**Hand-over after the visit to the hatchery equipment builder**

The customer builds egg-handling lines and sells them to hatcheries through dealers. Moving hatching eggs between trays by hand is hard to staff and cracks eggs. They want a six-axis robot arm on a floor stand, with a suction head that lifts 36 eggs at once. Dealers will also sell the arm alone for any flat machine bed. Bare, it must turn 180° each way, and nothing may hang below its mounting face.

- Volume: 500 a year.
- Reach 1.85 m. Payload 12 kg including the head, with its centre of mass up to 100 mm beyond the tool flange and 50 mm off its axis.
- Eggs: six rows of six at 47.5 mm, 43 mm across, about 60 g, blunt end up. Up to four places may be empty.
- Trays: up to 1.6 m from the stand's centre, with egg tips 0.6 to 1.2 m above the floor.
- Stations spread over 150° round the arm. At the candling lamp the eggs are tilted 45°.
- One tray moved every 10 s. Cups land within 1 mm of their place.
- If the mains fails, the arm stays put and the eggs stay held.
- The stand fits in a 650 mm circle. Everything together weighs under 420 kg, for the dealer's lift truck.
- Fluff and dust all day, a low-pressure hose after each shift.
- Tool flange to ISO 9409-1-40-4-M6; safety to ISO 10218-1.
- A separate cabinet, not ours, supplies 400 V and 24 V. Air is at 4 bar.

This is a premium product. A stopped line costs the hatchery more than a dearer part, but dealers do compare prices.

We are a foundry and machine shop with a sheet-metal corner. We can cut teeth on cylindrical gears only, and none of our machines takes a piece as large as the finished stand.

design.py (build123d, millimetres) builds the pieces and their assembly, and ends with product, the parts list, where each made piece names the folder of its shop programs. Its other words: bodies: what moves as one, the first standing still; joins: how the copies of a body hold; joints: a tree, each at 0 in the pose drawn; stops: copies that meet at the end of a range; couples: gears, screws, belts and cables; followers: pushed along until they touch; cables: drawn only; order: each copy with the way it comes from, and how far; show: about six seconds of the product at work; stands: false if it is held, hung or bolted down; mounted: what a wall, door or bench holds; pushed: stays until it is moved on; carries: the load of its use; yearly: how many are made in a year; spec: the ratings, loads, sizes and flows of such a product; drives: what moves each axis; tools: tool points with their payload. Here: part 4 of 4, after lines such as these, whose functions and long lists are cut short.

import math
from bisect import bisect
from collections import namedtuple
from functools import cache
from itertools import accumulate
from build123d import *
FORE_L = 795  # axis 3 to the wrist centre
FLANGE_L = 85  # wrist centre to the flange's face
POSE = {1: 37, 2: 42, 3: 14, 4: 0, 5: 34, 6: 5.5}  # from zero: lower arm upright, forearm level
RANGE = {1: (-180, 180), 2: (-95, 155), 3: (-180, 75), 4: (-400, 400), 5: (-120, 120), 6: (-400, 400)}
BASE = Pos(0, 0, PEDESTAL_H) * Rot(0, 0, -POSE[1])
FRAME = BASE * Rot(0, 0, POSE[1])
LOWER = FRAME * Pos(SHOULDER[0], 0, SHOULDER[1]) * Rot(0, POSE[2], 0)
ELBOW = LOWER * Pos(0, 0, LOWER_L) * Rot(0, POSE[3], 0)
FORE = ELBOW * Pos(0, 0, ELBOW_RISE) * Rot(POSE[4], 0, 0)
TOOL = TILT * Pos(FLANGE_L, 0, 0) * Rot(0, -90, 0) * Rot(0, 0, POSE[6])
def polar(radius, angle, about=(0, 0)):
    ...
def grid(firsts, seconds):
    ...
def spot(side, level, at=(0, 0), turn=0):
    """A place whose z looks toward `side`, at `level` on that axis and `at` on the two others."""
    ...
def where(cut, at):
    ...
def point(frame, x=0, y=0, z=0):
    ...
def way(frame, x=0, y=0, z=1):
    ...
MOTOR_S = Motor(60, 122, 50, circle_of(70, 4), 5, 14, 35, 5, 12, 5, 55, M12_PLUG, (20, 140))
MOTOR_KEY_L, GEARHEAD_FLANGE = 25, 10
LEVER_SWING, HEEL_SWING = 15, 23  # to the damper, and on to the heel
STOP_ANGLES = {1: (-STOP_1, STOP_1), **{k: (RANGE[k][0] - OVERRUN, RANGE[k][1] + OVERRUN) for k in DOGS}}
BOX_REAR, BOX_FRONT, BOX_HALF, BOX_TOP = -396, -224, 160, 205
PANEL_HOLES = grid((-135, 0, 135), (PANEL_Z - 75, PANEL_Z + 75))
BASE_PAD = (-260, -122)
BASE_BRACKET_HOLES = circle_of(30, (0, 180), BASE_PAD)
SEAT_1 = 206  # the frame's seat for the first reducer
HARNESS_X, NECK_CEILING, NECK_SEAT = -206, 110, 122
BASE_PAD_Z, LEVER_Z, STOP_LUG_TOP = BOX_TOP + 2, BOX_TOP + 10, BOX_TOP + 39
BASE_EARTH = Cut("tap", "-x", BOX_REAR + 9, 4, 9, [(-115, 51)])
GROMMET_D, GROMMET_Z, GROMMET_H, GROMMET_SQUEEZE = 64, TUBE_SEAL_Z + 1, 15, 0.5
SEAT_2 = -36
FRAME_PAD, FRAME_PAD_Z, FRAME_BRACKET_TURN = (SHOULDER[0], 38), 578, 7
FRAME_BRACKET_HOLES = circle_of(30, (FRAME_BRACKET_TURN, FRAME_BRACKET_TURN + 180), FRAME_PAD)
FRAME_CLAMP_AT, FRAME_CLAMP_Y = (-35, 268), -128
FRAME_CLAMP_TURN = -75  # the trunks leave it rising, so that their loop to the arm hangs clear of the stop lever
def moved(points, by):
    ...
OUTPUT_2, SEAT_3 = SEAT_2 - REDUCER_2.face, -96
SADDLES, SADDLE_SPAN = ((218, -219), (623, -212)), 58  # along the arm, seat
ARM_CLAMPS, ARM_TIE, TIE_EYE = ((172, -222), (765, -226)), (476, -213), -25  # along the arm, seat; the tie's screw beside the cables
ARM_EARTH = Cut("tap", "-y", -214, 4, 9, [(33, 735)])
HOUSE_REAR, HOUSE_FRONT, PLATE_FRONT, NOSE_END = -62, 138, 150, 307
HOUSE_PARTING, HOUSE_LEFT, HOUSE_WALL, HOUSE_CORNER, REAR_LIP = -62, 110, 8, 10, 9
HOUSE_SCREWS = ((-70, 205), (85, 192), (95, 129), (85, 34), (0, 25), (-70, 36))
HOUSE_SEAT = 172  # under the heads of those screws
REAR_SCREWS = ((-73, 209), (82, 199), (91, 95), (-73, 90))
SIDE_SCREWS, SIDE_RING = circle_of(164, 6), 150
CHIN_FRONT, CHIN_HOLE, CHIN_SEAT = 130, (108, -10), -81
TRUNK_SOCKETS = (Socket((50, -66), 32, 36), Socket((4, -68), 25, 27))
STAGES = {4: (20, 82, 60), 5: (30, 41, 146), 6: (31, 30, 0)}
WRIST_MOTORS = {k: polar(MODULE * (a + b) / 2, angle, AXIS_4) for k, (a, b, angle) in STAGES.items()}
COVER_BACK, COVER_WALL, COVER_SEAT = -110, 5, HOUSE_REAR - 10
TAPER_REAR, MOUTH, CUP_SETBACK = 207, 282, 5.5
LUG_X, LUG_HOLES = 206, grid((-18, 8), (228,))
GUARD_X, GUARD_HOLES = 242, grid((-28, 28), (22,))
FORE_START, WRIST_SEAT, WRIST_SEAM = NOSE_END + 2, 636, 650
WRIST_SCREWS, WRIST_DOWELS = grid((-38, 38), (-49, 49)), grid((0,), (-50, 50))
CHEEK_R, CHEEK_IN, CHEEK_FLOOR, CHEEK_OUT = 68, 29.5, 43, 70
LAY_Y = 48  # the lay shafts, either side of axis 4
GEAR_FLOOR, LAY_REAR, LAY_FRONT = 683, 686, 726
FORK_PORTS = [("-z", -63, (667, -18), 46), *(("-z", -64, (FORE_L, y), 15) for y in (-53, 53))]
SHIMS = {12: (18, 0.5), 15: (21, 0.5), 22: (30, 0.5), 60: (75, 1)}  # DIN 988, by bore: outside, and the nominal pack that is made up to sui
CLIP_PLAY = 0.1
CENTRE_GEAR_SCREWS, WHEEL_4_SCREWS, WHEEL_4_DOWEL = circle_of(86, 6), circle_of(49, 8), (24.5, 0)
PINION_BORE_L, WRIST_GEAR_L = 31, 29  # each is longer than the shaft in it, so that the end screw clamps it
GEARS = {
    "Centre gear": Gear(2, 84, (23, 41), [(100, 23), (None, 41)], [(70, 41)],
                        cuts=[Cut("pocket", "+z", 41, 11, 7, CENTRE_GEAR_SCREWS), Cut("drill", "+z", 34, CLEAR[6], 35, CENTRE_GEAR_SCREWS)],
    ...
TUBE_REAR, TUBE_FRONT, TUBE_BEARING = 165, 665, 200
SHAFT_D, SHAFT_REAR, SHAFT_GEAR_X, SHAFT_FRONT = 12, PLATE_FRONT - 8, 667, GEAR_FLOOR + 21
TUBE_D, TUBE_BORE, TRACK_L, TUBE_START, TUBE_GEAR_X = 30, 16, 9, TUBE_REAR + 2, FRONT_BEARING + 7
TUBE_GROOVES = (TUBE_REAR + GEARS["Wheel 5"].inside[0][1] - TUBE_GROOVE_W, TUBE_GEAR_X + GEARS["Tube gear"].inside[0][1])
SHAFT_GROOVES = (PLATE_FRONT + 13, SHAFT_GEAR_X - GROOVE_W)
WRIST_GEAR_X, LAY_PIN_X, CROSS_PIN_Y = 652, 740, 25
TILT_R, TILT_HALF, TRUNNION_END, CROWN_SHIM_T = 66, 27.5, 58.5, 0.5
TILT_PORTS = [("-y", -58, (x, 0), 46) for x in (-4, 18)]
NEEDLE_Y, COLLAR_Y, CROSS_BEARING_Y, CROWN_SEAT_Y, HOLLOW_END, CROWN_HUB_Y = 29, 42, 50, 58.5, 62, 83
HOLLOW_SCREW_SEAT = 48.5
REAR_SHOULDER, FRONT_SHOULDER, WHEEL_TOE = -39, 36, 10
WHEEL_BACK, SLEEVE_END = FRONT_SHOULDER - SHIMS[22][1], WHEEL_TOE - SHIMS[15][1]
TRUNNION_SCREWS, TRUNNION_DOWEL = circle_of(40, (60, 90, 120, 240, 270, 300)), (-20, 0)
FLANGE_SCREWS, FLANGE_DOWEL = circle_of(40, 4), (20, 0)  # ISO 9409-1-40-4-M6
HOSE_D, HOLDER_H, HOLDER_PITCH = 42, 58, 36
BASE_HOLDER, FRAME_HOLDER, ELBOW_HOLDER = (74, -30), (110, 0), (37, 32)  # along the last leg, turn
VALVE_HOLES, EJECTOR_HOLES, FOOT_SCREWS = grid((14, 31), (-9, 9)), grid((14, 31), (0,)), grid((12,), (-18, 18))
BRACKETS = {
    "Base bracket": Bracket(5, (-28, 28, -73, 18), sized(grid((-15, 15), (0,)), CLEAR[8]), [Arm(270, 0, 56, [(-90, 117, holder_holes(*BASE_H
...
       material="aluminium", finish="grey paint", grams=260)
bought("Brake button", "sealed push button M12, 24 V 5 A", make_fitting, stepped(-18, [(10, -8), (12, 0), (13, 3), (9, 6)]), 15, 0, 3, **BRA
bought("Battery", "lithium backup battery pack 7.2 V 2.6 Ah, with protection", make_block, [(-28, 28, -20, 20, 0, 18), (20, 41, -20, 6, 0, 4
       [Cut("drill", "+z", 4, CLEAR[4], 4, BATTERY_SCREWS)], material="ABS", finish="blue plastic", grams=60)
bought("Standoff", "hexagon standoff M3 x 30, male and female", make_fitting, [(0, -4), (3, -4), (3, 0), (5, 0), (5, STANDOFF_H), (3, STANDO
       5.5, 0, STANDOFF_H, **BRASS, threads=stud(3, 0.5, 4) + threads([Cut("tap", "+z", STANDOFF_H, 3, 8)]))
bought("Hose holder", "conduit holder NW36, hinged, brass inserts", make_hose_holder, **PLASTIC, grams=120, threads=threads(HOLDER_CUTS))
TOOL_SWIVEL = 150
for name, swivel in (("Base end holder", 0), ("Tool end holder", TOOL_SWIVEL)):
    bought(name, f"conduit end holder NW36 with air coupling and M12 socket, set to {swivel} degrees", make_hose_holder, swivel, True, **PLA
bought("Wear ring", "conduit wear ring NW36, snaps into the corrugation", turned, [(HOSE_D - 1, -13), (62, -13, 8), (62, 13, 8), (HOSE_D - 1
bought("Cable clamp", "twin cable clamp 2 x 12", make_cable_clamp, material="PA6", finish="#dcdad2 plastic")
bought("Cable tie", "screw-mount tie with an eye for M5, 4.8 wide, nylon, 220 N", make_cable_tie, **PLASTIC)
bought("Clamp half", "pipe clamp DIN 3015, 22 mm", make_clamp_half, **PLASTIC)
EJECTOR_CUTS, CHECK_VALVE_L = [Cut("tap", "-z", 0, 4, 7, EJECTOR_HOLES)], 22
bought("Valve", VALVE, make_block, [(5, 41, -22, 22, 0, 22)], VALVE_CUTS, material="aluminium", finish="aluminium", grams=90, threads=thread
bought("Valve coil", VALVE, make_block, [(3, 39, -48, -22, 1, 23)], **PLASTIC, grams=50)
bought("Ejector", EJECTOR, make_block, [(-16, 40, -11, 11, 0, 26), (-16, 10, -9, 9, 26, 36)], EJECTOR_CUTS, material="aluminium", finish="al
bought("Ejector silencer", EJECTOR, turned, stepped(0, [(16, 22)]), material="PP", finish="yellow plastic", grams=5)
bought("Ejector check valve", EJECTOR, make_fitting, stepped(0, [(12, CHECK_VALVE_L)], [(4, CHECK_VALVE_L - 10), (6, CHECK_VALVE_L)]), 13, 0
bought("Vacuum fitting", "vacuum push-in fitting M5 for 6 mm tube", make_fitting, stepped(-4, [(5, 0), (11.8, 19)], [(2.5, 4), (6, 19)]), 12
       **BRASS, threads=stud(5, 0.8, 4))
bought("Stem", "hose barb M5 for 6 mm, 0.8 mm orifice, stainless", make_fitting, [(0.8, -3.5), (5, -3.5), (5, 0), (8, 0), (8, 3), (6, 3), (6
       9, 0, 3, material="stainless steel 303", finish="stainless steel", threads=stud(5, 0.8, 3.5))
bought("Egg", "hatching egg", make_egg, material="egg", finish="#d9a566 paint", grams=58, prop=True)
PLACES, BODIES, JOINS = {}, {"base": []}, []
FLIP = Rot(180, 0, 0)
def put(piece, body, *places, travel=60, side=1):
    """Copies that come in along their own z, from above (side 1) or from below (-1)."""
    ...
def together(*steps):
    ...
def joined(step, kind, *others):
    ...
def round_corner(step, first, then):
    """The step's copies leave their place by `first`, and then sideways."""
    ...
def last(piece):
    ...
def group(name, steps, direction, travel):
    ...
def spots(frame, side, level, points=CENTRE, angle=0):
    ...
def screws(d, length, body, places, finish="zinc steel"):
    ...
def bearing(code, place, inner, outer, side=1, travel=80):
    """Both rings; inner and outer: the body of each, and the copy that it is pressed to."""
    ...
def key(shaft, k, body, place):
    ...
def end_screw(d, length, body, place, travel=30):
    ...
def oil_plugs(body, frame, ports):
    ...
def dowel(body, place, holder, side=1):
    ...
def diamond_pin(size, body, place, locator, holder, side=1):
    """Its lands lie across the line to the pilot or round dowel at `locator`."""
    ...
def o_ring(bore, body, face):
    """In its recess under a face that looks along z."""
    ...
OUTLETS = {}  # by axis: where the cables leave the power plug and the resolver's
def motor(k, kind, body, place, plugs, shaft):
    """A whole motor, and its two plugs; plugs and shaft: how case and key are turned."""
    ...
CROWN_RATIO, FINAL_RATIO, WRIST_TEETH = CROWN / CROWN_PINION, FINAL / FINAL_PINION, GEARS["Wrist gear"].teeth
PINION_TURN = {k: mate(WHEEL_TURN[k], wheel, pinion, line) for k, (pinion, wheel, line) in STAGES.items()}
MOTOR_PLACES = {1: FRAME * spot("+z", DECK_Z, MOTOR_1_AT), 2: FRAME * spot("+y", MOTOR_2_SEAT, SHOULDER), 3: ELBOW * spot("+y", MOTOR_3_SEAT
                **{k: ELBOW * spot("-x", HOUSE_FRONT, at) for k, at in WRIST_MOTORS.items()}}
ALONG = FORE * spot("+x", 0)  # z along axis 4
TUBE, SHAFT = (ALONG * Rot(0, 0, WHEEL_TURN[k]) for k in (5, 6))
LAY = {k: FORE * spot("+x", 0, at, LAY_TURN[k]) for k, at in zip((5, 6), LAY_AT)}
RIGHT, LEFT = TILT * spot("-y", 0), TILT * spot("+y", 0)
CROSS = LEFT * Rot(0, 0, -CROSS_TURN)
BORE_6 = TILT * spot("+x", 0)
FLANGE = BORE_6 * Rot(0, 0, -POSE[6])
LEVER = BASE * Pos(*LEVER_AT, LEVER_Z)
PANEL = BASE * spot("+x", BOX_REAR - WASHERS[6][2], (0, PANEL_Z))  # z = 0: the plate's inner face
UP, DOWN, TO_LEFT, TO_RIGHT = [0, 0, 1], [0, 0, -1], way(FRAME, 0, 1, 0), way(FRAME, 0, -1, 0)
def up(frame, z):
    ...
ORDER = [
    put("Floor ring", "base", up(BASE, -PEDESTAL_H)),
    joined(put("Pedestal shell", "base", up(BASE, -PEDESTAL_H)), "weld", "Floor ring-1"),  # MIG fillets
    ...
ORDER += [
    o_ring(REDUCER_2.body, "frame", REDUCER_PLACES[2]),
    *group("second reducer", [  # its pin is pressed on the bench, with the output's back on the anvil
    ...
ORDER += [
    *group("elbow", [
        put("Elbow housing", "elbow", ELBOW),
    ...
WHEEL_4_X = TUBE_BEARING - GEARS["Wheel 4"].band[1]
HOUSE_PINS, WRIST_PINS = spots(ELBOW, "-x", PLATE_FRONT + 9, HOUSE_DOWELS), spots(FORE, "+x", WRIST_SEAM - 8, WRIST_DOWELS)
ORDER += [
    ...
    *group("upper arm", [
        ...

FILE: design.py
        put("Shim 60", "forearm", up(ALONG, TAPER_REAR - SHIMS[60][1]), side=-1),  # sets the taper bearings' preload, and is changed without drawing them
        put("Wheel 4", "forearm", up(ALONG, WHEEL_4_X), side=-1),
        screws(5, 25, "forearm", spots(ALONG, "-z", WHEEL_4_X, WHEEL_4_SCREWS)),
        joined(put("Wheel 5", "drive tube", up(TUBE, TUBE_REAR), side=-1), "press", "Drive tube-1"),
        joined(put("Circlip 25", "drive tube", up(TUBE, TUBE_GROOVES[0] + CLIP_PLAY), side=-1), "snap", "Drive tube-1"),
        round_corner(key("Drive tube", 1, "drive tube", TUBE), 3.2, way(ALONG)),
        joined(put("Tube gear", "drive tube", up(TUBE, TUBE_GEAR_X)), "press", "Drive tube-1"),
        joined(put("Circlip 25", "drive tube", up(TUBE, TUBE_GROOVES[1])), "snap", "Drive tube-1"),
        put("Drive shaft", "drive shaft", SHAFT, travel=580),
        joined(put("Circlip 12", "drive shaft", up(SHAFT, SHAFT_GROOVES[0]), side=-1), "snap", "Drive shaft-1"),
        key("Drive shaft", 0, "drive shaft", SHAFT),
        put("Wheel 6", "drive shaft", up(SHAFT, PLATE_FRONT), side=-1),
        bearing("6001", up(ALONG, SHAFT_REAR), ("drive shaft", "Drive shaft-1"), ("elbow", "Motor plate-1"), -1),
        joined(put("Circlip 12", "drive shaft", up(SHAFT, SHAFT_GEAR_X - 1)), "snap", "Drive shaft-1"),
        key("Drive shaft", 1, "drive shaft", SHAFT),
        put("Wrist gear", "drive shaft", up(SHAFT, SHAFT_GEAR_X)),
        bearing("6001", up(ALONG, SHAFT_FRONT - 8), ("drive shaft", "Drive shaft-1"), ("forearm", "Fork-1")),  # the shaft's rear end stands on the press
        joined(put("Dowel 6x30", "elbow", HOUSE_PINS[0]), "press", "Gear housing-1"),
        diamond_pin("6x30", "elbow", HOUSE_PINS[1], HOUSE_PINS[0], "Gear housing-1"),
        {**put("Motor plate", "elbow", ELBOW), "from": way(ALONG, z=-1)},
    ], way(ALONG), 60),
    screws(8, 50, "elbow", spots(ELBOW, "+x", HOUSE_SEAT, HOUSE_SCREWS)),
]

# ---- the three wrist motors: each goes in and out through the elbow's rear with its pinion on, and is screwed from there
PINION_X = HOUSE_FRONT + 5
WRIST_MOTOR_COPY, WRIST_PLUGS = {6: 1, 5: 2, 4: 3}, {6: 90, 5: 0, 4: 90}
for k, plugs in WRIST_PLUGS.items():
    pinion = ELBOW * spot("+x", PINION_X, WRIST_MOTORS[k], PINION_TURN[k])
    ORDER += [
        *group(f"motor {k}", [
            *motor(k, "Wrist motor", "elbow", MOTOR_PLACES[k], plugs, -PINION_TURN[k]),
            put(f"Pinion {k}", f"pinion {k}", pinion),
            *end_screw(5, 16, f"pinion {k}", up(pinion, GEARS[f"Pinion {k}"].inside[0][1]), 50),
        ], way(ALONG, z=-1), 290),
        screws(5, 20, "elbow", spots(MOTOR_PLACES[k], "+z", GEARHEAD_FLANGE, MOTOR_S.holes)),
    ]


# ---- axes 5 and 6: the wrist, built as a unit
def lay_shaft(k):
    body, place = f"lay shaft {k}", LAY[k]
    steps = [put("Lay shaft", body, place)]
    shaft, gear = last("Lay shaft"), up(place, WRIST_GEAR_X)
    steps += [bearing("6201", up(place, LAY_REAR), (body, shaft), ("forearm", "Fork-1"), -1),
              bearing("6201", up(place, LAY_FRONT - 10), (body, shaft), ("forearm", "Fork-1")),
              put("Lay pinion", body, up(place, FORE_L)),
              joined(put("Spring pin", body, place * spot("+x", 9, (0, LAY_PIN_X))), "press", shaft, last("Lay pinion")),
              put("Gear spacer", body, place, side=-1),
              key("Lay shaft", 0, body, place)]
    return [*group(body, steps, way(ALONG, z=-1), 130),
            put("Circlip 32", "forearm", up(place, LAY_REAR - 1.2), side=-1),
            put("Wrist gear", body, gear, side=-1) if k == 5 else put("Wrist gear", body, up(gear, WRIST_GEAR_L) * FLIP),
            *end_screw(4, 10, body, gear * FLIP)]


IN_TILT, ON_6, ON_CROSS, IN_CROSS = ("tilt", "Tilt body-1"), ("flange", "Tool flange-1"), ("cross shaft", "Cross shaft-1"), ("tilt", "Hollow trunnion-1")
COVERS = [FORE * spot(side, 0, (FORE_L, 0)) for side in ("-y", "+y")]
ORDER += [
    *group("wrist", [
        put("Fork", "forearm", FORE),
        *oil_plugs("forearm", FORE, FORK_PORTS),
        *lay_shaft(5), *lay_shaft(6),
        *group("tilting body", [
            put("Tilt body", "tilt", LEFT),
            *oil_plugs("tilt", LEFT, TILT_PORTS),
            put("Flange wheel", "flange", FLANGE * FLIP, side=-1, travel=80),
            put("Shim 22", "flange", up(FLANGE, WHEEL_BACK)),
            bearing("6005", up(BORE_6, FRONT_SHOULDER), ON_6, IN_TILT),
            put("Circlip 47", "tilt", up(BORE_6, FRONT_SHOULDER + 12)),
            joined(put("Flange seal", "tilt", up(BORE_6, 60) * FLIP, side=-1), "press", "Tilt body-1"),
            *group("flange shaft", [put("Tool flange", "flange", FLANGE), key("Tool flange", 0, "flange", FLANGE)], way(BORE_6), 130),
            put("Shim 15", "flange", up(FLANGE, SLEEVE_END), side=-1, travel=90),
            put("Flange sleeve", "flange", FLANGE, side=-1, travel=90),
            bearing("6002", up(BORE_6, REAR_SHOULDER - 9), ON_6, IN_TILT, -1),
            *end_screw(5, 12, "flange", up(BORE_6, REAR_SHOULDER - 9) * FLIP),
            joined(put("End cap", "tilt", up(BORE_6, -56) * FLIP), "press", "Tilt body-1"),
        ], way(ALONG), 160),
        *[joined(put("Trunnion seal", "forearm", up(place, CHEEK_IN + 1)), "press", "Fork-1") for place in (RIGHT, LEFT)],
        dowel("tilt", RIGHT * Pos(*TRUNNION_DOWEL, TILT_HALF - 8), "Tilt body-1"),
        # Each trunnion gets its bearing on the bench, and goes into the fork under a sleeve that bears on the outer ring.
        *group("drive trunnion", [
            put("Drive trunnion", "tilt", RIGHT),  # both trunnions are faced to suit, for their bearings' preload; drawn nominal
            bearing("6810", up(RIGHT, CHEEK_FLOOR - 7), ("tilt", "Drive trunnion-1"), ("forearm", "Fork-1"), -1),
            diamond_pin("6x28", "tilt", RIGHT * Pos(*TRUNNION_DOWEL, TRUNNION_END - 20), RIGHT, "Drive trunnion-1"),  # it backs the first dowel
        ], way(RIGHT), 80),
        put("Crown shim", "tilt", up(RIGHT, TRUNNION_END)),
        put("Tilt crown wheel", "tilt", up(RIGHT, LAY_Y) * FLIP, side=-1),
        screws(5, 50, "tilt", spots(RIGHT, "+z", LAY_Y + 19, TRUNNION_SCREWS)),
        *group("cross drive", [
            put("Hollow trunnion", "tilt", LEFT),
            bearing("6810", up(LEFT, CHEEK_FLOOR - 7), IN_CROSS, ("forearm", "Fork-1"), -1),
            bearing("6001", up(LEFT, CROSS_BEARING_Y), ON_CROSS, IN_CROSS),
            put("Circlip 28", "tilt", up(LEFT, CROSS_BEARING_Y + 8)),
            *group("cross shaft", [
                put("Cross shaft", "cross shaft", CROSS),
                bearing("NA4901", up(LEFT, NEEDLE_Y), ON_CROSS, IN_CROSS, -1),
                put("Cross pinion", "cross shaft", CROSS * FLIP),
                joined(put("Spring pin", "cross shaft", CROSS * spot("+x", 9, (0, CROSS_PIN_Y))), "press", "Cross shaft-1", "Cross pinion-1"),
            ], way(RIGHT), 70),
            put("Shim 12", "cross shaft", up(CROSS, CROWN_SEAT_Y - SHIMS[12][1])),
            round_corner(key("Cross shaft", 0, "cross shaft", CROSS), 3, way(LEFT)),
        ], way(LEFT), 80),
        screws(5, 30, "tilt", spots(LEFT, "+z", HOLLOW_SCREW_SEAT, TRUNNION_SCREWS)),
        put("Cross crown wheel", "cross shaft", up(CROSS, LAY_Y) * FLIP, side=-1),
        *end_screw(4, 10, "cross shaft", up(CROSS, CROWN_HUB_Y)),
        *[joined(put("Wrist cover", "forearm", place), "glue", "Fork-1") for place in COVERS],  # a sealant that lets go under a blade
    ], way(ALONG), 90),
    *[round_corner(screws(8, 30, "forearm", spots(FORE, "-x", WRIST_SEAT, WRIST_SCREWS[k::2]), WHITE), 34, way(FORE, z=sign)) for k, sign in enumerate((-1, 1))],
]

# ---- covers, connectors and boards
REAR = ELBOW * Pos(-WASHERS[5][2], 0, 0)
EARTH_LUGS = {"base": BASE * where(BASE_EARTH, *BASE_EARTH.at), "lower arm": LOWER * where(ARM_EARTH, *ARM_EARTH.at)}  # on spot faces that are masked bare
BOARD_PLACES = {name: PANEL * Pos(*board.at, STANDOFF_H) for name, board in (("Brake board", BRAKE_BOARD), ("Measuring board", MEASURING_BOARD))}

ORDER += [
    put("Rear gasket", "elbow", REAR * spot("+x", HOUSE_REAR), side=-1),
    put("Washer M5", "elbow", *spots(ELBOW, "-x", HOUSE_REAR, REAR_SCREWS)),
    {**put("Rear cover", "elbow", REAR), "from": way(ALONG, z=-1)},
    screws(5, 20, "elbow", spots(REAR, "-x", COVER_SEAT, REAR_SCREWS)),
    o_ring(SIDE_RING, "elbow", ELBOW * spot("+y", HOUSE_LEFT)),
    put("Side cover", "elbow", ELBOW * spot("+y", HOUSE_LEFT)),
    screws(5, 16, "elbow", spots(ELBOW, "+y", HOUSE_LEFT + 6, SIDE_SCREWS)),
    *[step for body, place in EARTH_LUGS.items() for step in (put("Earth lug", body, place), screws(4, 8, body, [up(place, 2)]))],
    put("Plate gasket", "base", PANEL, side=-1),
    put("Washer M6", "base", *spots(BASE, "-x", BOX_REAR, PANEL_HOLES)),
    *group("connector plate", [
        put("Connector plate", "base", up(PANEL, -PANEL_T)),
        put("Power socket", "base", PANEL * spot("-z", -PANEL_T, POWER_AT)),
        screws(4, 8, "base", spots(PANEL, "-z", -PANEL_T - 4, moved(POWER_SCREWS, POWER_AT))),
        put("Round connector", "base", PANEL * spot("-z", -PANEL_T, SIGNAL_AT)),
        put("Brake button", "base", *spots(PANEL, "-z", -PANEL_T, BUTTONS)),
        put("Button guard", "base", PANEL * spot("-z", -PANEL_T, BUTTON_GUARD_AT)),
        screws(4, 16, "base", spots(PANEL, "-z", -PANEL_T - BUTTON_GUARD[2], moved(BUTTON_GUARD_SCREWS, BUTTON_GUARD_AT))),
        put("Battery", "base", PANEL * Pos(*BATTERY_AT)),
        screws(4, 8, "base", spots(PANEL, "+z", 4, moved(BATTERY_SCREWS, BATTERY_AT))),
        put("Earth lug", "base", PANEL * Pos(*EARTH_AT)),
        screws(4, 6, "base", [PANEL * Pos(*EARTH_AT, 2)]),
        put("Standoff", "base", *spots(PANEL, "+z", 0, STANDOFFS)),
        *[put(name, "base", place) for name, place in BOARD_PLACES.items()],
        screws(3, 8, "base", spots(PANEL, "+z", STANDOFF_H + BOARD_T, STANDOFFS)),
    ], way(PANEL, z=-1), 80),
    screws(6, 16, "base", spots(PANEL, "-z", -PANEL_T, PANEL_SCREWS)),
]

# ---- hose brackets, holders and cable clamps
HOLDERS, CLAMPS = {}, {}


def hose_bracket(key, name, body, place, seat, holder="Hose holder"):
    """A bracket with its holder; seat: where the holder stands on it."""
    HOLDERS[key] = (body, up(place * seat, HOLDER_H))
    t = BRACKETS[name].t
    return group(f"{key} holder", [put(name, body, place), put(holder, body, place * seat),
                                   screws(6, 16 if t < 5 else 18, body, spots(place * seat, "-z", -t, HOLDER_CUTS[0].at))], way(place), 60)


def on_leg(name, along, angle, top=True):
    return leg_of(name) * Pos(along, 0, BRACKETS[name].t * top) * Rot(0, 0, angle) * (Location() if top else FLIP)


def cable_clamp(key, body, place):
    CLAMPS[key] = (body, up(place, CLAMP_H / 2))
    return [put("Cable clamp", body, place), screws(6, 35, body, [up(place, CLAMP_H)])]


GUARD, TIE = ELBOW * spot("+x", GUARD_X), LOWER * spot("-y", ARM_TIE[1], (0, ARM_TIE[0]))
CLAMPS["tie"] = ("lower arm", up(TIE, TRUNK_D / 2 + TIE_T))
ORDER += [
    *cable_clamp("frame", "frame", FRAME * spot("-y", FRAME_CLAMP_Y, FRAME_CLAMP_AT, FRAME_CLAMP_TURN)),
    *[step for k, (z, y) in enumerate(ARM_CLAMPS) for step in cable_clamp(k, "lower arm", LOWER * spot("-y", y, (0, z)))],
    put("Cable tie", "lower arm", TIE),
    screws(5, 10, "lower arm", [TIE * Pos(TIE_EYE, 0, TIE_EYE_T)]),
    put("Cable guard", "elbow", GUARD, travel=40),
    screws(8, 16, "elbow", spots(GUARD, "+z", 3, GUARD_HOLES)),
    *hose_bracket("base", "Base bracket", "base", BASE * Pos(*BASE_PAD, BASE_PAD_Z), on_leg("Base bracket", *BASE_HOLDER), "Base end holder"),
    screws(8, 16, "base", spots(BASE, "+z", BASE_PAD_Z + BRACKETS["Base bracket"].t, BASE_BRACKET_HOLES)),
    *hose_bracket("frame", "Frame bracket", "frame", FRAME * Pos(*FRAME_PAD, FRAME_PAD_Z) * Rot(0, 0, FRAME_BRACKET_TURN), on_leg("Frame bracket", *FRAME_HOLDER)),
    screws(8, 16, "frame", spots(FRAME, "+z", FRAME_PAD_Z + BRACKETS["Frame bracket"].t, FRAME_BRACKET_HOLES)),
    *[step for name, (z, y) in zip(("lower", "upper"), SADDLES) for step in (
        *hose_bracket(name, "Saddle", "lower arm", LOWER * spot("-y", y - 44, (0, z)), Pos(0, 0, 4)),
        screws(6, 16, "lower arm", spots(LOWER, "-y", y - 4, grid((-SADDLE_SPAN, SADDLE_SPAN), (z,)))))],
    *hose_bracket("elbow", "Elbow bracket", "elbow", ELBOW * spot("+x", LUG_X), on_leg("Elbow bracket", *ELBOW_HOLDER, top=False)),
    screws(8, 16, "elbow", spots(ELBOW, "+x", LUG_X + BRACKETS["Elbow bracket"].t, LUG_HOLES)),
]

# ---- suction head
HEAD = TOOL * HEAD_PLACE
HOSE_ARM = TOOL * Rot(0, 0, ARM_HEADING) * spot("+x", 0, (0, -ARM_T / 2))
ARM_CLAMP = up(HOSE_ARM, ARM_CLAMP_AT) * Rot(0, 0, -42) * spot("+y", 0)
VALVE_SEAT, EJECTOR_SEAT = HEAD * leg_of("Head bracket", 3, 0) * FLIP, up(HEAD * leg_of("Head bracket", 2, 0), 3)
CHECK_VALVE = EJECTOR_SEAT * spot("-y", -11, (14, 12))
HOLDERS["tool"] = ("flange", up(ARM_CLAMP, 25.5 + HOLDER_H) * Rot(0, 0, TOOL_SWIVEL))
RAILS = spots(TOOL, "+y", 0, grid(ROWS, (RAIL_Z,)), 90)
HEADER = TOOL * spot("+x", 0, (0, RAIL_Z), 90)
STEM_Z, CUPS = RAIL_Z - RAIL_D / 2, grid(ROWS, ROWS)
EGG_Z = -139.3
ORDER += [
    joined(put("Dowel 6x16", "flange", FLANGE * Pos(*FLANGE_DOWEL, FLANGE_L - 8)), "press", "Tool flange-1"),
    *group("hose arm", [put("Hose arm plate", "flange", up(TOOL, -ARM_T)), joined(put("Hose arm", "flange", HOSE_ARM), "weld", "Hose arm plate-1")], DOWN, 40),
    *group("head bracket", [
        put("Head bracket", "flange", HEAD),
        together(put("Ejector", "flange", EJECTOR_SEAT), put("Ejector silencer", "flange", EJECTOR_SEAT * spot("-x", -16, (0, 9))),
                 put("Ejector check valve", "flange", CHECK_VALVE)),
        screws(4, 8, "flange", spots(EJECTOR_SEAT, "-z", -3, EJECTOR_HOLES)),
        together(put("Valve", "flange", VALVE_SEAT, travel=40), put("Valve coil", "flange", VALVE_SEAT)),
        screws(3, 8, "flange", spots(VALVE_SEAT, "-z", -3, VALVE_HOLES)),
    ], DOWN, 60),
    screws(6, 16, "flange", spots(HEAD, "-z", 0, FLANGE_SCREWS)),
    *group("cup carrier", [
        put("Carrier plate", "flange", up(TOOL, CARRIER_TOP - CARRIER_T)),
        joined(put("Sleeve nut", "flange", *spots(TOOL, "-z", CARRIER_TOP - CARRIER_T, CARRIER_HOLES)), "glue", "Carrier plate-1"),  # epoxy
        {**joined(put("Cross bar", "flange", *(TOOL * spot("-y", y, (0, RAIL_Z)) for y in (-BAR_Y, BAR_Y + BAR_T))), "glue", "Carrier plate-1"), "from": DOWN},
        {**put("Header", "flange", HEADER), "from": DOWN},
        joined(put("Rail", "flange", *RAILS, travel=290), "glue", "Header-1", "Cross bar-1", "Cross bar-2"),  # acrylic cement
        *[joined(put("End plug", "flange", place * spot(side, z)), "press", tube) for tube, place in [("Header-1", HEADER), *((f"Rail-{k + 1}", p) for k, p in enumerate(RAILS))]
          for side, z in (("+z", RAIL_HALF), ("-z", -RAIL_HALF))],
        put("Vacuum fitting", "flange", TOOL * Pos(-CUP_PITCH, 0, RAIL_Z + HEADER_D / 2)),
        put("Stem", "flange", *spots(TOOL, "-z", STEM_Z, CUPS)),  # these threads and the fitting's are set in epoxy
        put("Suction cup", "flange", *spots(TOOL, "+z", STEM_Z - 3, CUPS), side=-1),
    ], DOWN, 60),
    # These screws go in dry, on lock washers: threadlocker would craze the acrylic.
    *[round_corner(step, 16, way(TOOL, *polar(1, 90 * k), 0)) for k in range(4) for feet in [spots(TOOL, "+z", CARRIER_TOP + 3, CARRIER_HOLES[2 * k:2 * k + 2])]
      for step in (put("Lock washer M4", "flange", *feet), screws(4, 10, "flange", [up(foot, 0.9) for foot in feet]))],
    joined(put("Clamp half", "flange", up(ARM_CLAMP, 0.5)), "clamp", "Hose arm-1"),
    joined(put("Clamp half", "flange", up(ARM_CLAMP * FLIP, 0.5), travel=25), "clamp", "Hose arm-1"),
    put("Tool end holder", "flange", up(ARM_CLAMP, 25.5)),
    screws(6, 65, "flange", spots(ARM_CLAMP, "-z", -25.5, HOLDER_CUTS[0].at)),
    put("Egg", "flange", *spots(TOOL, "+z", EGG_Z, CUPS), side=-1),  # held by the vacuum
]
JOINS += [[f"Suction cup-{k + 1}", f"Stem-{k + 1}", "press"] for k in range(len(CUPS))]

# ================================================================ cables
CABLES = []  # the ties that only bundle them are left off


def via(body, frame, *points):
    """Points of a cable's way; one with six numbers has its direction too."""
    return [(body, point(frame, *p[:3]), way(frame, *p[3:]) if p[3:] else None) for p in points]


def cable(d, *runs, finish="black rubber"):
    stops = [stop for run in runs for stop in run]
    through = []
    for k, (body, at, direction) in enumerate(stops):
        before, here, after = (Vector(*stops[min(max(k + step, 0), len(stops) - 1)][1]) for step in (-1, 0, 1))
        legs = [leg.normalized() for leg in (here - before, after - here) if leg.length]
        through.append([body, at, direction or list(sum(legs, Vector()).normalized())])
    CABLES.append({"d": d, "finish": finish, "through": through})


def held(body, frame, sign=1, half=22, x=0):
    """Straight through a holder or clamp, along its y."""
    return via(body, frame, *((x, sign * y, 0, 0, sign, 0) for y in (-half, half)))


def curled(body, frame, radius, start, end):
    """Anticlockwise round the frame's z, between two angles."""
    return via(body, frame, *((*polar(radius, a), 0, *polar(1, a + 90), 0) for a in range(start, end + 1, 45)))


def into_plug(body, place):
    return via(body, place, (0, 0, 0, -1, 0, 0))


def off_board(name, x, y, sign=1):
    return via("base", BOARD_PLACES[name], (x, y, BOARD_T, 0, 0, sign))


WEAR_RING = FORE * Plane((581, 343, 129), z_dir=(0.9, 0.05, -0.4)).location
ORDER.append(put("Wear ring", "forearm", WEAR_RING))
cable(HOSE_D, via("base", HOLDERS["base"][1], (0, -10, 0, 0, 1, 0), (0, 22, 0, 0, 1, 0)),
      via("base", FRAME, (-295, -142, 48), (-198, -238, -34), (-59, -315, -18), (99, -300, -30), (255, -197, 2)),
      via("frame", FRAME, (291, -26, 52), (322, 86, 115), (338, 131, 165), (394, 193, 301)), held(*HOLDERS["frame"], -1),
      via("frame", FRAME, (446, -75, 326), (343, -196, 257), (248, -269, 280), (190, -307, 368)), via("lower arm", FRAME, (203, -321, 491)),
      held(*HOLDERS["lower"]), held(*HOLDERS["upper"]),
      via("lower arm", ELBOW, (47, -339, -163)), via("elbow", ELBOW, (61, -420, -32), (125, -443, 179), (178, -259, 295), (199, -125, 311)),
      held(*HOLDERS["elbow"]),
      via("elbow", FORE, (312, 158, 205), (421, 299, 180)), via("forearm", WEAR_RING, (0, 0, -13, 0, 0, 1), (0, 0, 13, 0, 0, 1)), via("forearm", FORE, (673, 326, 75)),
      via("flange", HOLDERS["tool"][1], (0, 22, 0, 0, -1, 0), (0, -10, 0, 0, -1, 0)), finish="black plastic")


def riser(lead, start, *runs):
    """A cable from the connector box, with slack to open it, through the harness clamp, round the loop, up the tube in axis 1 and out by the grommet."""
    (d, angle), hole, (inward, upward) = RISERS[lead], HARNESS_HOLES[lead], LOOP_LAY[lead]
    (_, y, z), up_tube = point(BASE.inverse(), *start[0][1]), polar(RISER_R, angle)
    lying, off_wall = up(BASE, LOOP_Z + upward), LOOP_IN - 45
    along_wall = curled("base", lying, LOOP_R - inward, -90, off_wall)
    to_axis = curled("base", lying * Pos(*polar(LOOP_R - LOOP_BEND, off_wall)), LOOP_BEND - inward, off_wall, LOOP_IN + 90)
    rising = curled("base", BASE * Rot(0, 0, LOOP_IN + 180) * spot("-y", inward, (-LOOP_BEND, LOOP_Z + LOOP_BEND)), LOOP_BEND - upward, -90, 0)
    cable(d, start, via("base", BASE, (-308, (5 * y + hole[0]) / 6, z + 18), *((HARNESS_X + dx, *hole, 1, 0, 0) for dx in (-10, 10))),
          along_wall, to_axis[1:], rising[1:], via("frame", FRAME, *((*up_tube, GROMMET_Z + dz, 0, 0, 1) for dz in (0, GROMMET_H))), *runs)


RESOLVER_SOCKETS = grid((-48, -24, 25), (-31,))  # on the measuring board
LINK_SOCKET, BATTERY_SOCKET, BRAKE_IN, BRAKE_OUT = (-45, 29), (45, 29), (-56, -11), (-25, -11)
for lead, (k, *run) in enumerate(((1, (-24, 33, 371), (-103, 83, 391)), (1, (-19, 44, 375), (-42, 54, 401)), (2, (28, 63, 377), (118, 103, 362)), (2, (25, 59, 388), (89, 99, 383)))):
    signal = lead % 2
    start = off_board("Measuring board", *RESOLVER_SOCKETS[k - 1]) if signal else via("base", PANEL, (POWER_AT[0], 16 * k - 46, 22, 0, 0, 1))
    riser(lead, start, via("frame", FRAME, *run), into_plug("frame", OUTLETS[k][signal]))
# The two trunks for axes 3 to 6 leave the deck beside the motor, clear of the arm's sweep; their free loop behind the guard is the slack for axis 3.
TRUNKS = (([(-23, -39, 367), (-67, -75, 363), (-115, -94, 302), (-87, -126, 260)], [(38, -160, 278), (95, -232, 340)],
           (139, -231, 850), [(211, -206, 19), (231, -93, 2), (231, 1, -13), (211, 44, -47)]),
          ([(-4, -35, 360), (-41, -72, 363), (-99, -95, 313), (-90, -125, 281)], [(35, -162, 296), (82, -227, 348)],
           (130, -220, 862), [(205, -192, 22), (226, -95, -14), (231, -25, -24), (212, 14, -48)]))
for signal, (over_deck, round_shoulder, off_arm, round_elbow) in enumerate(TRUNKS):
    x = (0.5 - signal) * CLAMP_PITCH
    start = off_board("Measuring board", *RESOLVER_SOCKETS[2]) if signal else via("base", PANEL, (POWER_AT[0], 4, 22, 0, 0, 1))
    y, z = TRUNK_SOCKETS[signal].at
    riser(4 + signal, start, via("frame", FRAME, *over_deck), held(*CLAMPS["frame"], half=11, x=x), via("frame", FRAME, *round_shoulder), via("lower arm", LOWER, (x, -255, 20)),
          held(*CLAMPS[0], half=11, x=x), held(*CLAMPS["tie"], half=3, x=(0.5 - signal) * TRUNK_D), held(*CLAMPS[1], half=11, x=x),
          via("lower arm", LOWER, off_arm), via("elbow", ELBOW, *round_elbow, (CHIN_FRONT + 30, y, z, -1, 0, 0)))
    for k, (dy, dz) in zip((3, 6, 5, 4), ((-3, -3), (3, -3), (-3, 3), (3, 3))):  # leads inside the elbow
        _, py, pz = point(ELBOW.inverse() * OUTLETS[k][signal])
        run = [(88, y - 15, -59), (62, 4, pz - 18)] if k == 3 else [(92 + 2 * dz, y + dy, -35), (92 + 2 * dz, (y + dy + py) / 2 - 8, 28), (66 + 8 * (6 - k), py, pz - 22)]
        cable(5, via("elbow", ELBOW, (CHIN_FRONT - 10, y + dy, z + dz, -1, 0, 0), *run), into_plug("elbow", OUTLETS[k][signal]))

# The lower arm's earth lead branches from the power trunk at the tie.
cable(3, via(*CLAMPS["tie"], (TRUNK_D / 2, 3, 0, 0, 1, 0), (18, 199, 9)), via("lower arm", EARTH_LUGS["lower arm"], (0, -14, 1, 0, 1, 0)))

# Behind the connector plate: earth to plate and base, brake supply and brake lines, the serial link, the battery, the buttons
cable(3, via("base", PANEL, (POWER_AT[0] + 12, -4, 22, 0, 0, 1), (-66, 4, 37), (EARTH_AT[0], 18, 18), (EARTH_AT[0], EARTH_AT[1] - 14, 2, 0, 1, 0)), finish="green plastic")
cable(3, via("base", PANEL, (POWER_AT[0] - 10, 12, 22, 0, 0, 1), (-111, 2, 38), (-116, -16, 20)), via("base", EARTH_LUGS["base"], (0, -14, 1, 0, 1, 0)), finish="green plastic")
for y, socket, high in ((20, BRAKE_IN, 62), (34, BRAKE_OUT, 76)):
    cable(6, via("base", PANEL, (POWER_AT[0], y, 22, 0, 0, 1), ((POWER_AT[0] + BRAKE_BOARD.at[0] + socket[0]) / 2, (y + 31) / 2, high)), off_board("Brake board", *socket, -1))
cable(6, via("base", PANEL, (*SIGNAL_AT, 6, 0, 0, 1), (-46, -33, 40), (-25, -13, 66)), off_board("Measuring board", *LINK_SOCKET, -1))
for side, colour in ((-1, "red plastic"), (1, "black plastic")):
    cable(2, via("base", PANEL, (BATTERY_AT[0] + 28, -8 - 3 * side, 11, 1, 0, 0), (121, -4 - 3 * side, 28, 0, 0, 1), (103, 4 - 2 * side, 50 - 2 * side)),
          off_board("Measuring board", BATTERY_SOCKET[0] + 1.25 * side, BATTERY_SOCKET[1], -1), finish=colour)
    for x, y in BUTTONS:
        cable(2, via("base", PANEL, *((x + 2.3 * side, y, z, 0, 0, 1) for z in (14, STANDOFF_H))), finish=colour)

# On the head: a sleeve brings air and leads from the hose's end to the ejector, whose vacuum switch takes its lead there.
cable(14, via("flange", HOLDERS["tool"][1], (0, -34, 0, 0, -1, 0)), via("flange", TOOL, (-96, 143, -4), (-174, 115, 33), (-174, 62, 74), (-129, 10, 64)),
      via("flange", EJECTOR_SEAT, (-16, 0, 27, 1, 0, 0)))
# Air to the valve's inlet, from its first outlet to the ejector's nozzle, from its second to the blow-off port; then the coils' lead
for d, x, z, reach in ((6, 10, 16, 58), (6, 22, 16, 60), (4, 33, 16, 62)):
    cable(d, via("flange", EJECTOR_SEAT, (x, 11, 12, 0, 1, 0)), via("flange", TOOL, (-80, -reach, -12 - x)), via("flange", VALVE_SEAT, (x, 22, z, 0, -1, 0)))
cable(4, via("flange", EJECTOR_SEAT, (16, 11, 4, 0, 1, 0)), via("flange", TOOL, (-84, -51, -28), (-20, -30, -27), (40, -22, -30)), via("flange", VALVE_SEAT, (20, -35, 23, 0, 0, -1)))
# The vacuum, to the header
cable(6, via("flange", CHECK_VALVE, (0, 0, CHECK_VALVE_L, 0, 0, 1)), via("flange", TOOL, (-86, 50, -24), (-56, 32, -20), (-CUP_PITCH, 0, -50, 0, 0, -1), (-CUP_PITCH, 0, -68, 0, 0, -1)))

# ================================================================ joints
AXES = {1: ("base", "frame", FRAME), 2: ("frame", "lower arm", LOWER * spot("+y", SEAT_2)), 3: ("lower arm", "elbow", ELBOW * spot("+y", SEAT_3)),
        4: ("elbow", "forearm", up(ALONG, MOUTH)), 5: ("forearm", "tilt", LEFT), 6: ("tilt", "flange", up(TOOL, FLANGE_L))}


def hinge(name, on, moves, place, **more):
    return {"name": name, "type": "hinge", "on": on, "moves": moves, "at": point(place), "axis": way(place), **more}


JOINTS = [hinge(f"axis {k}", *AXES[k], range=[end - POSE[k] for end in RANGE[k]]) for k in AXES]
JOINTS.append(hinge("stop lever", "base", "stop lever", LEVER, range=[-LEVER_SWING, LEVER_SWING]))
STOPS = [{"joint": "stop lever", "at": end, "between": ["Stop lever-1", f"Damper 30 pad-{n}"]} for n, end in enumerate((-LEVER_SWING, LEVER_SWING), 1)]
STOPS += [{"joint": f"axis {k}", "at": round(angle - POSE[k], 2), "between": [moving.format(n), fixed]} for k, moving, first, fixed in (
    (1, "Stop pin-1", 1, "Stop lever-1"), (2, "Damper 30 pad-{}", 3, "Frame-1"), (3, "Damper 25 pad-{}", 1, "Elbow housing-1")) for n, angle in enumerate(STOP_ANGLES[k], first)]
JOINTS += [hinge(body, on, body, place) for body, on, place in (
    ("centre gear", "frame", up(FRAME, SEAT_1)), *((f"rotor {k}", "frame" if k < 3 else "elbow", place) for k, place in MOTOR_PLACES.items()),
    *((f"pinion {k}", "elbow", MOTOR_PLACES[k] * FLIP) for k in STAGES), ("drive tube", "forearm", up(TUBE, WRIST_SEAM)), ("drive shaft", "forearm", up(SHAFT, SHAFT_FRONT)),
    *((f"lay shaft {k}", "forearm", up(place, LAY_REAR)) for k, place in LAY.items()), ("cross shaft", "tilt", up(CROSS, CHEEK_FLOOR)))]


def couple(follows, drive, ratio, *between, **more):
    return {"follows": follows, "drive": drive, "ratio": ratio, "between": between, **more}


# The wrist is a differential: axis 4 also turns motors 5 and 6, and axis 5 motor 6. Each couple names only its main drive
COUPLES = [
    couple("centre gear", "axis 1", -36.75, "Reducer 1 input-1", "Reducer 1 output-1", unit=True),
    couple("rotor 1", "centre gear", -GEARS["Centre gear"].teeth / GEARS["Pinion 1"].teeth, "Pinion 1-1", "Centre gear-1"),
    couple("rotor 2", "axis 2", 161, "Reducer 2 input-1", "Reducer 2 output-1", unit=True),
    couple("rotor 3", "axis 3", -126, "Reducer 3 input-1", "Reducer 3 output-1", unit=True),
    couple("lay shaft 5", "axis 5", -CROWN_RATIO, "Lay pinion-1", "Tilt crown wheel-1"),
    couple("drive tube", "lay shaft 5", -1, "Tube gear-1", "Wrist gear-2"),
    couple("cross shaft", "axis 6", FINAL_RATIO, "Cross pinion-1", "Flange wheel-1"),
    couple("lay shaft 6", "cross shaft", CROWN_RATIO, "Lay pinion-2", "Cross crown wheel-1"),
    couple("drive shaft", "lay shaft 6", -1, "Wrist gear-1", "Wrist gear-3"),
    *[couple(f"pinion {k}", drive, -STAGES[k][1] / STAGES[k][0], f"Pinion {k}-1", f"Wheel {k}-1") for k, drive in ((4, "axis 4"), (5, "drive tube"), (6, "drive shaft"))],
    *[couple(f"rotor {k}", f"pinion {k}", -10, f"Wrist motor rotor-{n}", f"Gearhead output-{n}", unit=True) for k, n in WRIST_MOTOR_COPY.items()],
]
# Whole ratios: 147, 161, 126, 41, 55 and 58 to 1. Ratings: the motor's through these, or the gearing's own where that is less.
DRIVES = [{"joint": f"axis {k}", "by": [f"{kind} stator-{n}", f"{kind} rotor-{n}"], "rated": rated, "peak": peak, "speed": speed, "brake": True, **more}
          for k, kind, n, rated, peak, speed, more in (
              (1, "Main motor", 1, 1050, 2900, 175, {}), (2, "Main motor", 2, 1150, 3000, 175, {}), (3, "Elbow motor", 1, 400, 1000, 175, {}),
              (4, "Wrist motor", WRIST_MOTOR_COPY[4], 45, 95, 360, {}), (5, "Wrist motor", WRIST_MOTOR_COPY[5], 36, 55, 360, {"with": "axis 4"}),
              (6, "Wrist motor", WRIST_MOTOR_COPY[6], 15, 20, 500, {"with": "axis 5"}))]


def move(seconds, swing, shoulder, elbow, roll=0, twist=0):
    return {"move": {f"axis {k + 1}": a for k, a in enumerate((swing, shoulder, elbow, roll, -shoulder - elbow, twist))}, "seconds": seconds}

def copies(name):
    piece = MAKERS[name]()
    return [place * piece for place in PLACES[name]]


if __name__ == "__main__":
    assembly = Compound(children=[
        *copies("Floor ring"),  # Floor ring
        *copies("Pedestal shell"),  # Pedestal shell
        *copies("Top ring"),  # Top ring
        *copies("Pedestal top"),  # Pedestal top
        *copies("Hard washer M10"),  # Hard washer M10
        *copies("Screw M10x25"),  # Screw M10x25
        *copies("Dowel 12x20"),  # Dowel 12x20
        *copies("Diamond pin 12x20"),  # Diamond pin 12x20
        *copies("Frame"),  # Frame
        *copies("Tube seal"),  # Tube seal
        *copies("Stop pin"),  # Stop pin
        *copies("O-ring 210"),  # O-ring 210
        *copies("Reducer 1 case"),  # Reducer 1 case
        *copies("Reducer 1 output"),  # Reducer 1 output
        *copies("Reducer 1 main bearing"),  # Reducer 1 main bearing
        *copies("Reducer 1 seal"),  # Reducer 1 seal
        *copies("Reducer 1 input"),  # Reducer 1 input
        *copies("Centre gear"),  # Centre gear
        *copies("Screw M6x45"),  # Screw M6x45
        *copies("Dowel 6x16"),  # Dowel 6x16
        *copies("Diamond pin 6x16"),  # Diamond pin 6x16
        *copies("Screw M10x35"),  # Screw M10x35
        *copies("Base"),  # Base
        *copies("Cable tube"),  # Cable tube
        *copies("Cable bush"),  # Cable bush
        *copies("O-ring 70"),  # O-ring 70
        *copies("O-ring 10"),  # O-ring 10
        *copies("Oil plug"),  # Oil plug
        *copies("Screw M12x45"),  # Screw M12x45
        *copies("Bottom plate"),  # Bottom plate
        *copies("Screw M5x10"),  # Screw M5x10
        *copies("Washer M16"),  # Washer M16
        *copies("Screw M16x60"),  # Screw M16x60
        *copies("Damper 30 plate"),  # Damper 30 plate
        *copies("Damper 30 pad"),  # Damper 30 pad
        *copies("Stop lever"),  # Stop lever
        *copies("Shoulder screw"),  # Shoulder screw
        *copies("Cable grommet"),  # Cable grommet
        *copies("Main motor case"),  # Main motor case
        *copies("Main motor cover"),  # Main motor cover
        *copies("Main motor stator"),  # Main motor stator
        *copies("Main motor brake"),  # Main motor brake
        *copies("Main motor resolver"),  # Main motor resolver
        *copies("Main motor bearing"),  # Main motor bearing
        *copies("Main motor rotor"),  # Main motor rotor
        *copies("Power plug"),  # Power plug
        *copies("Resolver plug"),  # Resolver plug
        *copies("O-ring 83"),  # O-ring 83
        *copies("Pinion 1"),  # Pinion 1
        *copies("End washer M6"),  # End washer M6
        *copies("Screw M6x16"),  # Screw M6x16
        *copies("Screw M8x22"),  # Screw M8x22
        *copies("O-ring 182"),  # O-ring 182
        *copies("Reducer 2 case"),  # Reducer 2 case
        *copies("Reducer 2 output"),  # Reducer 2 output
        *copies("Reducer 2 main bearing"),  # Reducer 2 main bearing
        *copies("Reducer 2 seal"),  # Reducer 2 seal
        *copies("Screw M10x50"),  # Screw M10x50
        *copies("Reducer 2 input"),  # Reducer 2 input
        *copies("Screw M6x30"),  # Screw M6x30
        *copies("Lower arm"),  # Lower arm
        *copies("Damper 25 plate"),  # Damper 25 plate
        *copies("Damper 25 pad"),  # Damper 25 pad
        *copies("Screw M10x75"),  # Screw M10x75
        *copies("Buffer"),  # Buffer
        *copies("Washer M6"),  # Washer M6
        *copies("Large washer M6"),  # Large washer M6
        *copies("Screw M6x12"),  # Screw M6x12
        *copies("Elbow housing"),  # Elbow housing
        *copies("O-ring 132"),  # O-ring 132
        *copies("Reducer 3 case"),  # Reducer 3 case
        *copies("Reducer 3 output"),  # Reducer 3 output
        *copies("Reducer 3 main bearing"),  # Reducer 3 main bearing
        *copies("Reducer 3 seal"),  # Reducer 3 seal
        *copies("Screw M6x25"),  # Screw M6x25
        *copies("Elbow motor case"),  # Elbow motor case
        *copies("Elbow motor cover"),  # Elbow motor cover
        *copies("Elbow motor stator"),  # Elbow motor stator
        *copies("Elbow motor brake"),  # Elbow motor brake
        *copies("Elbow motor resolver"),  # Elbow motor resolver
        *copies("Elbow motor bearing"),  # Elbow motor bearing
        *copies("Elbow motor rotor"),  # Elbow motor rotor
        *copies("Small power plug"),  # Small power plug
        *copies("Reducer 3 input"),  # Reducer 3 input
        *copies("Screw M6x20"),  # Screw M6x20
        *copies("Blanking screw"),  # Blanking screw
        *copies("Trunk power connector"),  # Trunk power connector
        *copies("Trunk signal connector"),  # Trunk signal connector
        *copies("Hard washer M8"),  # Hard washer M8
        *copies("Screw M8x35"),  # Screw M8x35
        *copies("Gear housing"),  # Gear housing
        *copies("Bearing 6805 inner ring"),  # Bearing 6805 inner ring
        *copies("Bearing 6805 outer ring"),  # Bearing 6805 outer ring
        *copies("Bearing 32012 inner ring"),  # Bearing 32012 inner ring
        *copies("Bearing 32012 outer ring"),  # Bearing 32012 outer ring
        *copies("Cup spacer"),  # Cup spacer
        *copies("Seal carrier"),  # Seal carrier
        *copies("Screw M5x16"),  # Screw M5x16
        *copies("Spindle seal"),  # Spindle seal
        *copies("Forearm"),  # Forearm
        *copies("Spindle"),  # Spindle
        *copies("Drive tube"),  # Drive tube
        *copies("Drive tube seal"),  # Drive tube seal
        *copies("Drive shaft seal"),  # Drive shaft seal
        *copies("Key 5x14"),  # Key 5x14
        *copies("Shim 60"),  # Shim 60
        *copies("Wheel 4"),  # Wheel 4
        *copies("Screw M5x25"),  # Screw M5x25
        *copies("Wheel 5"),  # Wheel 5
        *copies("Circlip 25"),  # Circlip 25
        *copies("Tube gear"),  # Tube gear
        *copies("Drive shaft"),  # Drive shaft
        *copies("Circlip 12"),  # Circlip 12
        *copies("Key 4x10"),  # Key 4x10
        *copies("Wheel 6"),  # Wheel 6
        *copies("Bearing 6001 inner ring"),  # Bearing 6001 inner ring
        *copies("Bearing 6001 outer ring"),  # Bearing 6001 outer ring
        *copies("Key 4x22"),  # Key 4x22
        *copies("Wrist gear"),  # Wrist gear
        *copies("Dowel 6x30"),  # Dowel 6x30
        *copies("Diamond pin 6x30"),  # Diamond pin 6x30
        *copies("Motor plate"),  # Motor plate
        *copies("Screw M8x50"),  # Screw M8x50
        *copies("Wrist motor case"),  # Wrist motor case
        *copies("Wrist motor cover"),  # Wrist motor cover
        *copies("Wrist motor stator"),  # Wrist motor stator
        *copies("Wrist motor brake"),  # Wrist motor brake
        *copies("Wrist motor resolver"),  # Wrist motor resolver
        *copies("Wrist motor bearing"),  # Wrist motor bearing
        *copies("Wrist motor rotor"),  # Wrist motor rotor
        *copies("Gearhead case"),  # Gearhead case
        *copies("Gearhead output"),  # Gearhead output
        *copies("Pinion 6"),  # Pinion 6
        *copies("End washer M5"),  # End washer M5
        *copies("Screw M5x20"),  # Screw M5x20
        *copies("Pinion 5"),  # Pinion 5
        *copies("Pinion 4"),  # Pinion 4
        *copies("Fork"),  # Fork
        *copies("Lay shaft"),  # Lay shaft
        *copies("Bearing 6201 inner ring"),  # Bearing 6201 inner ring
        *copies("Bearing 6201 outer ring"),  # Bearing 6201 outer ring
        *copies("Lay pinion"),  # Lay pinion
        *copies("Spring pin"),  # Spring pin
        *copies("Gear spacer"),  # Gear spacer
        *copies("Circlip 32"),  # Circlip 32
        *copies("End washer M4"),  # End washer M4
        *copies("Screw M4x10"),  # Screw M4x10
        *copies("Tilt body"),  # Tilt body
        *copies("Flange wheel"),  # Flange wheel
        *copies("Shim 22"),  # Shim 22
        *copies("Bearing 6005 inner ring"),  # Bearing 6005 inner ring
        *copies("Bearing 6005 outer ring"),  # Bearing 6005 outer ring
        *copies("Circlip 47"),  # Circlip 47
        *copies("Flange seal"),  # Flange seal
        *copies("Tool flange"),  # Tool flange
        *copies("Key 5x20"),  # Key 5x20
        *copies("Shim 15"),  # Shim 15
        *copies("Flange sleeve"),  # Flange sleeve
        *copies("Bearing 6002 inner ring"),  # Bearing 6002 inner ring
        *copies("Bearing 6002 outer ring"),  # Bearing 6002 outer ring
        *copies("Screw M5x12"),  # Screw M5x12
        *copies("End cap"),  # End cap
        *copies("Trunnion seal"),  # Trunnion seal
        *copies("Bearing 6810 inner ring"),  # Bearing 6810 inner ring
        *copies("Bearing 6810 outer ring"),  # Bearing 6810 outer ring
        *copies("Drive trunnion"),  # Drive trunnion
        *copies("Diamond pin 6x28"),  # Diamond pin 6x28
        *copies("Crown shim"),  # Crown shim
        *copies("Tilt crown wheel"),  # Tilt crown wheel
        *copies("Screw M5x50"),  # Screw M5x50
        *copies("Hollow trunnion"),  # Hollow trunnion
        *copies("Circlip 28"),  # Circlip 28
        *copies("Cross shaft"),  # Cross shaft
        *copies("Bearing NA4901 inner ring"),  # Bearing NA4901 inner ring
        *copies("Bearing NA4901 outer ring"),  # Bearing NA4901 outer ring
        *copies("Cross pinion"),  # Cross pinion
        *copies("Shim 12"),  # Shim 12
        *copies("Screw M5x30"),  # Screw M5x30
        *copies("Cross crown wheel"),  # Cross crown wheel
        *copies("Wrist cover"),  # Wrist cover
        *copies("Screw M8x30"),  # Screw M8x30
        *copies("Rear gasket"),  # Rear gasket
        *copies("Washer M5"),  # Washer M5
        *copies("Rear cover"),  # Rear cover
        *copies("O-ring 150"),  # O-ring 150
        *copies("Side cover"),  # Side cover
        *copies("Harness clamp"),  # Harness clamp
        *copies("Earth lug"),  # Earth lug
        *copies("Screw M4x8"),  # Screw M4x8
        *copies("Plate gasket"),  # Plate gasket
        *copies("Connector plate"),  # Connector plate
        *copies("Power socket"),  # Power socket
        *copies("Round connector"),  # Round connector
        *copies("Brake button"),  # Brake button
        *copies("Button guard"),  # Button guard
        *copies("Screw M4x16"),  # Screw M4x16
        *copies("Battery"),  # Battery
        *copies("Screw M4x6"),  # Screw M4x6
        *copies("Standoff"),  # Standoff
        *copies("Brake board"),  # Brake board
        *copies("Measuring board"),  # Measuring board
        *copies("Screw M3x8"),  # Screw M3x8
        *copies("Cable clamp"),  # Cable clamp
        *copies("Screw M6x35"),  # Screw M6x35
        *copies("Cable tie"),  # Cable tie
        *copies("Cable guard"),  # Cable guard
        *copies("Screw M8x16"),  # Screw M8x16
        *copies("Base bracket"),  # Base bracket
        *copies("Base end holder"),  # Base end holder
        *copies("Screw M6x18"),  # Screw M6x18
        *copies("Frame bracket"),  # Frame bracket
        *copies("Hose holder"),  # Hose holder
        *copies("Saddle"),  # Saddle
        *copies("Elbow bracket"),  # Elbow bracket
        *copies("Hose arm plate"),  # Hose arm plate
        *copies("Hose arm"),  # Hose arm
        *copies("Head bracket"),  # Head bracket
        *copies("Ejector"),  # Ejector
        *copies("Ejector silencer"),  # Ejector silencer
        *copies("Ejector check valve"),  # Ejector check valve
        *copies("Valve"),  # Valve
        *copies("Valve coil"),  # Valve coil
        *copies("Carrier plate"),  # Carrier plate
        *copies("Sleeve nut"),  # Sleeve nut
        *copies("Cross bar"),  # Cross bar
        *copies("Header"),  # Header
        *copies("Rail"),  # Rail
        *copies("End plug"),  # End plug
        *copies("Vacuum fitting"),  # Vacuum fitting
        *copies("Stem"),  # Stem
        *copies("Suction cup"),  # Suction cup
        *copies("Lock washer M4"),  # Lock washer M4
        *copies("Clamp half"),  # Clamp half
        *copies("Tool end holder"),  # Tool end holder
        *copies("Screw M6x65"),  # Screw M6x65
        *copies("Egg"),  # Egg
        *copies("Wear ring"),  # Wear ring
    ])

product = {
    "name": "Six-axis egg traying arm",
    "yearly": 500,
    "pieces": PIECES, "bodies": BODIES, "joins": JOINS, "joints": JOINTS, "couples": COUPLES, "drives": DRIVES,
    "stops": STOPS, "followers": [{"joint": "stop lever", "between": ["Stop lever-1", "Stop pin-1"], "pushed": True}],
    "tools": [{"on": "Tool flange-1", "at": point(TOOL), "payload_kg": 12}],
    # Rails, all from the cabinet, which fuses each, and whose two-channel stop circuit cuts the drives and the brake supply:
    #   motors 1 to 6, 3 x 400 V, peak 16, 16, 8, 3, 3, 3 A: servo stages -> power socket -> power cables -> each motor's first plug
    #     (the socket has 18 phases, 3 lines to the brake board and 7 from it on its 32 poles; the trunk's connector 12 phases and 8 brake cores on 21)
    #   protective earth: power socket -> lugs on connector plate and base, whose bare feet and bolts earth the pedestal; a core in each power
    #     cable -> each motor's case and its link, and a branch of the trunk's -> lug on the lower arm
    #   brakes, 24 V 3 A: power socket -> brake board (a diode, a 39 V clamp and a guarded release button each) -> a pair in each power cable
    #   measurement, 24 V 0.3 A, and RS-422: round connector -> measuring board (7.2 V battery) -> signal cables -> each resolver's plug
    #     (a twisted pair for each winding; the trunk's connector has 8 pairs, the excitation and the shield on its 19 poles)
    #   tool, 24 V 0.2 A and air at 4 bar: hose end at the base -> hose -> valve, ejector and its vacuum switch
    "cables": CABLES,
    "order": ORDER,
    "show": [move(0.8, 0, -12, -3), move(1.3, -120, -14, 4, 0, -30), move(0.6, -120, 1, 0.5, 0, -30), move(0.6, -120, -20, -5),
             move(1.5, 30, -25, -12, 0, 45), move(0.6, 30, -25, -12, 25, 45), move(1, 0, -12, -3), move(0.7, 0, 0, 0)],
    "stands": False, "mounted": ["Floor ring-1"],
    "carries": [{"on": ["Tool flange-1"], "newtons": 120}],
    "spec": {"grams": 284000 + 70000 + 10000,
             "flows": [{"of": "air", "bar": 0.3, "in": point(TOOL, *CUPS[0], STEM_Z - 13), "out": point(TOOL, -CUP_PITCH, 0, RAIL_Z + HEADER_D / 2 + 15), "bore": 0.8}]},
}
